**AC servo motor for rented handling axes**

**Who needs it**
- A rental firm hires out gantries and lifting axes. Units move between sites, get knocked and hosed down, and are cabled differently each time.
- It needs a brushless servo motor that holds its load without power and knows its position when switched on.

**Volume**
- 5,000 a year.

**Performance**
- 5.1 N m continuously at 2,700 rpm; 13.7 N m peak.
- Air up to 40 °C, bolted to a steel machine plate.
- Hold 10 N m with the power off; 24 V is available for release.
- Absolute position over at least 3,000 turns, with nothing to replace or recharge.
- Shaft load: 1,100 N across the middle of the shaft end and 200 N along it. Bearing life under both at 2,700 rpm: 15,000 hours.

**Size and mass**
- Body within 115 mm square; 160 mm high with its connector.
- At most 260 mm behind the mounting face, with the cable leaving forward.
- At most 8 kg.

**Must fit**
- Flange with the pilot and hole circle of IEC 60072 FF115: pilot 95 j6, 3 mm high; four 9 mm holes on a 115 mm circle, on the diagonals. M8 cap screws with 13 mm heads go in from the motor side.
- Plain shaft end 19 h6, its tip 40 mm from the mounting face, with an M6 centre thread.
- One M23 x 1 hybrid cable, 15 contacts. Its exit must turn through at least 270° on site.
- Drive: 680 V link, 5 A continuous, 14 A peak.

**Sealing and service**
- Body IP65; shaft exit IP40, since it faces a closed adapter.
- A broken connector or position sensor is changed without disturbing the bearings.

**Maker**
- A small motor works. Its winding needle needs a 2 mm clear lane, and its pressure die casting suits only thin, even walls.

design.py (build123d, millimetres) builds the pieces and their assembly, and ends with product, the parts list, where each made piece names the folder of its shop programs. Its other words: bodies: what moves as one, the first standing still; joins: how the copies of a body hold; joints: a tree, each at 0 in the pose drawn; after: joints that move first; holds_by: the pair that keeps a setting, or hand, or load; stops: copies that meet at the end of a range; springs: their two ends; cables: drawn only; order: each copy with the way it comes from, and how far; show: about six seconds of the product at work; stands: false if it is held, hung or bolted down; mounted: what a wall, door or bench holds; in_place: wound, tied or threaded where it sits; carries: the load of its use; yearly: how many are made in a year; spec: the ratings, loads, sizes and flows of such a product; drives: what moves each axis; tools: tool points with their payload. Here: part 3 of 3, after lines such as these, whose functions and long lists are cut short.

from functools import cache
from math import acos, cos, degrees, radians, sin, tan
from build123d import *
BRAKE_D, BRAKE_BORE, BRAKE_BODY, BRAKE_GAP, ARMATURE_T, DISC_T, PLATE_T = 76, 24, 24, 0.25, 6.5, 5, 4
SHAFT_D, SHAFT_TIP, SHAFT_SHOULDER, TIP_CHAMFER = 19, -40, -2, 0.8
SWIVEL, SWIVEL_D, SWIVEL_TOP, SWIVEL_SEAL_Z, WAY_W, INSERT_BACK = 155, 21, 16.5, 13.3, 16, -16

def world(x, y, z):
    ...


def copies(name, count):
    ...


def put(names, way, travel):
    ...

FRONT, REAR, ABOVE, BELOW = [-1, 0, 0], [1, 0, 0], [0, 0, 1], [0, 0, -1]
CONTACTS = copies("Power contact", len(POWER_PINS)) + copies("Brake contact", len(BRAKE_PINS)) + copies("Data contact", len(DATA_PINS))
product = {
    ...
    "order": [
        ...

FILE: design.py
        put("@front end", FRONT, 85),  # pressed on by the inner ring, through the seal seat, with the shaft's stub on an anvil
        put("Shaft circlip-1", FRONT, 55),
        put(copies("Flange screw", 4), FRONT, 30),
        put("Lead grommet-1", REAR, 45),
        put(["Phase socket-1", "Brake socket-1"], REAR, 25),
        put(copies("Socket screw", 2), REAR, 30),
        put(["Encoder case-1", "Encoder board-1", "Encoder rotor-1"], REAR, 25),
        put(["Encoder centre screw-1", *copies("Encoder screw", 3)], REAR, 35),
        put("Encoder cap-1", REAR, 15),
        put("Cover gasket-1", REAR, 25),
        {"group": "cover", "steps": [  # wired and tested on the bench; its leads end in three plugs and the earth lug
            {"put": ["Rear cover-1"]},
            put("Lead bush-1", ABOVE, 12),
            put("Base seal-1", ABOVE, 10),
            put("Plug base-1", ABOVE, 15),
            put(copies("Base screw", 4), ABOVE, 25),
            put("Swivel seal-1", ABOVE, 10),
            put("Plug back-1", ABOVE, 20),
            put(["Plug hood-1", "Plug insert-1", "Earth clip-1", *CONTACTS], ABOVE, 35),
            put(copies("Hood screw", 2), ABOVE, 15),
            put("Mouth seal-1", FRONT, 25)]},
        put("Earth lug-1", REAR, 30),
        put("Earth washer-1", REAR, 30),
        put("Earth screw-1", REAR, 40),
        put(["Phase connector-1", "Brake connector-1"], REAR, 25),
        put(["Encoder connector-1", "Sensor connector-1"], ABOVE, 15),
        put("@cover", REAR, 55),
        put(copies("Cover screw", 4), REAR, 50),
        put("Hot surface sign-1", [0, -1, 0], 20),
        put("Hot surface sign-2", [0, 1, 0], 20),
    ],
    "show": [{"move": {"brake": BRAKE_GAP}, "seconds": 0.3}, {"move": {"shaft": 90}, "seconds": 0.6}, {"move": {"shaft": 810}, "seconds": 1.4},
             {"move": {"shaft": 0}, "seconds": 1.4}, {"move": {"brake": 0}, "seconds": 0.3},
             {"move": {"plug swivel": SWIVEL}, "seconds": 1.2}, {"move": {"plug swivel": 0}, "seconds": 1.2}],
    "carries": [{"on": ["Shaft-1"], "newtons": 200, "way": REAR}],
    "stands": False,
    "mounted": ["Flange-1"],
    "spec": {"size": [272, 104, 145], "grams": 6700, "volts": 680, "watts": 1450, "ip": 40,  # the drive's link voltage and the shaft's output
             "mates": [["Flange-1", "PCD 115"], ["Shaft-1", "M6"]],
             "loads": [{"on": "Shaft-1", "newtons": 1100, "way": BELOW, "at": world(0, 0, SHAFT_TIP / 2)},
                       {"joint": "shaft", "newton_metres": 13.7}]},
}
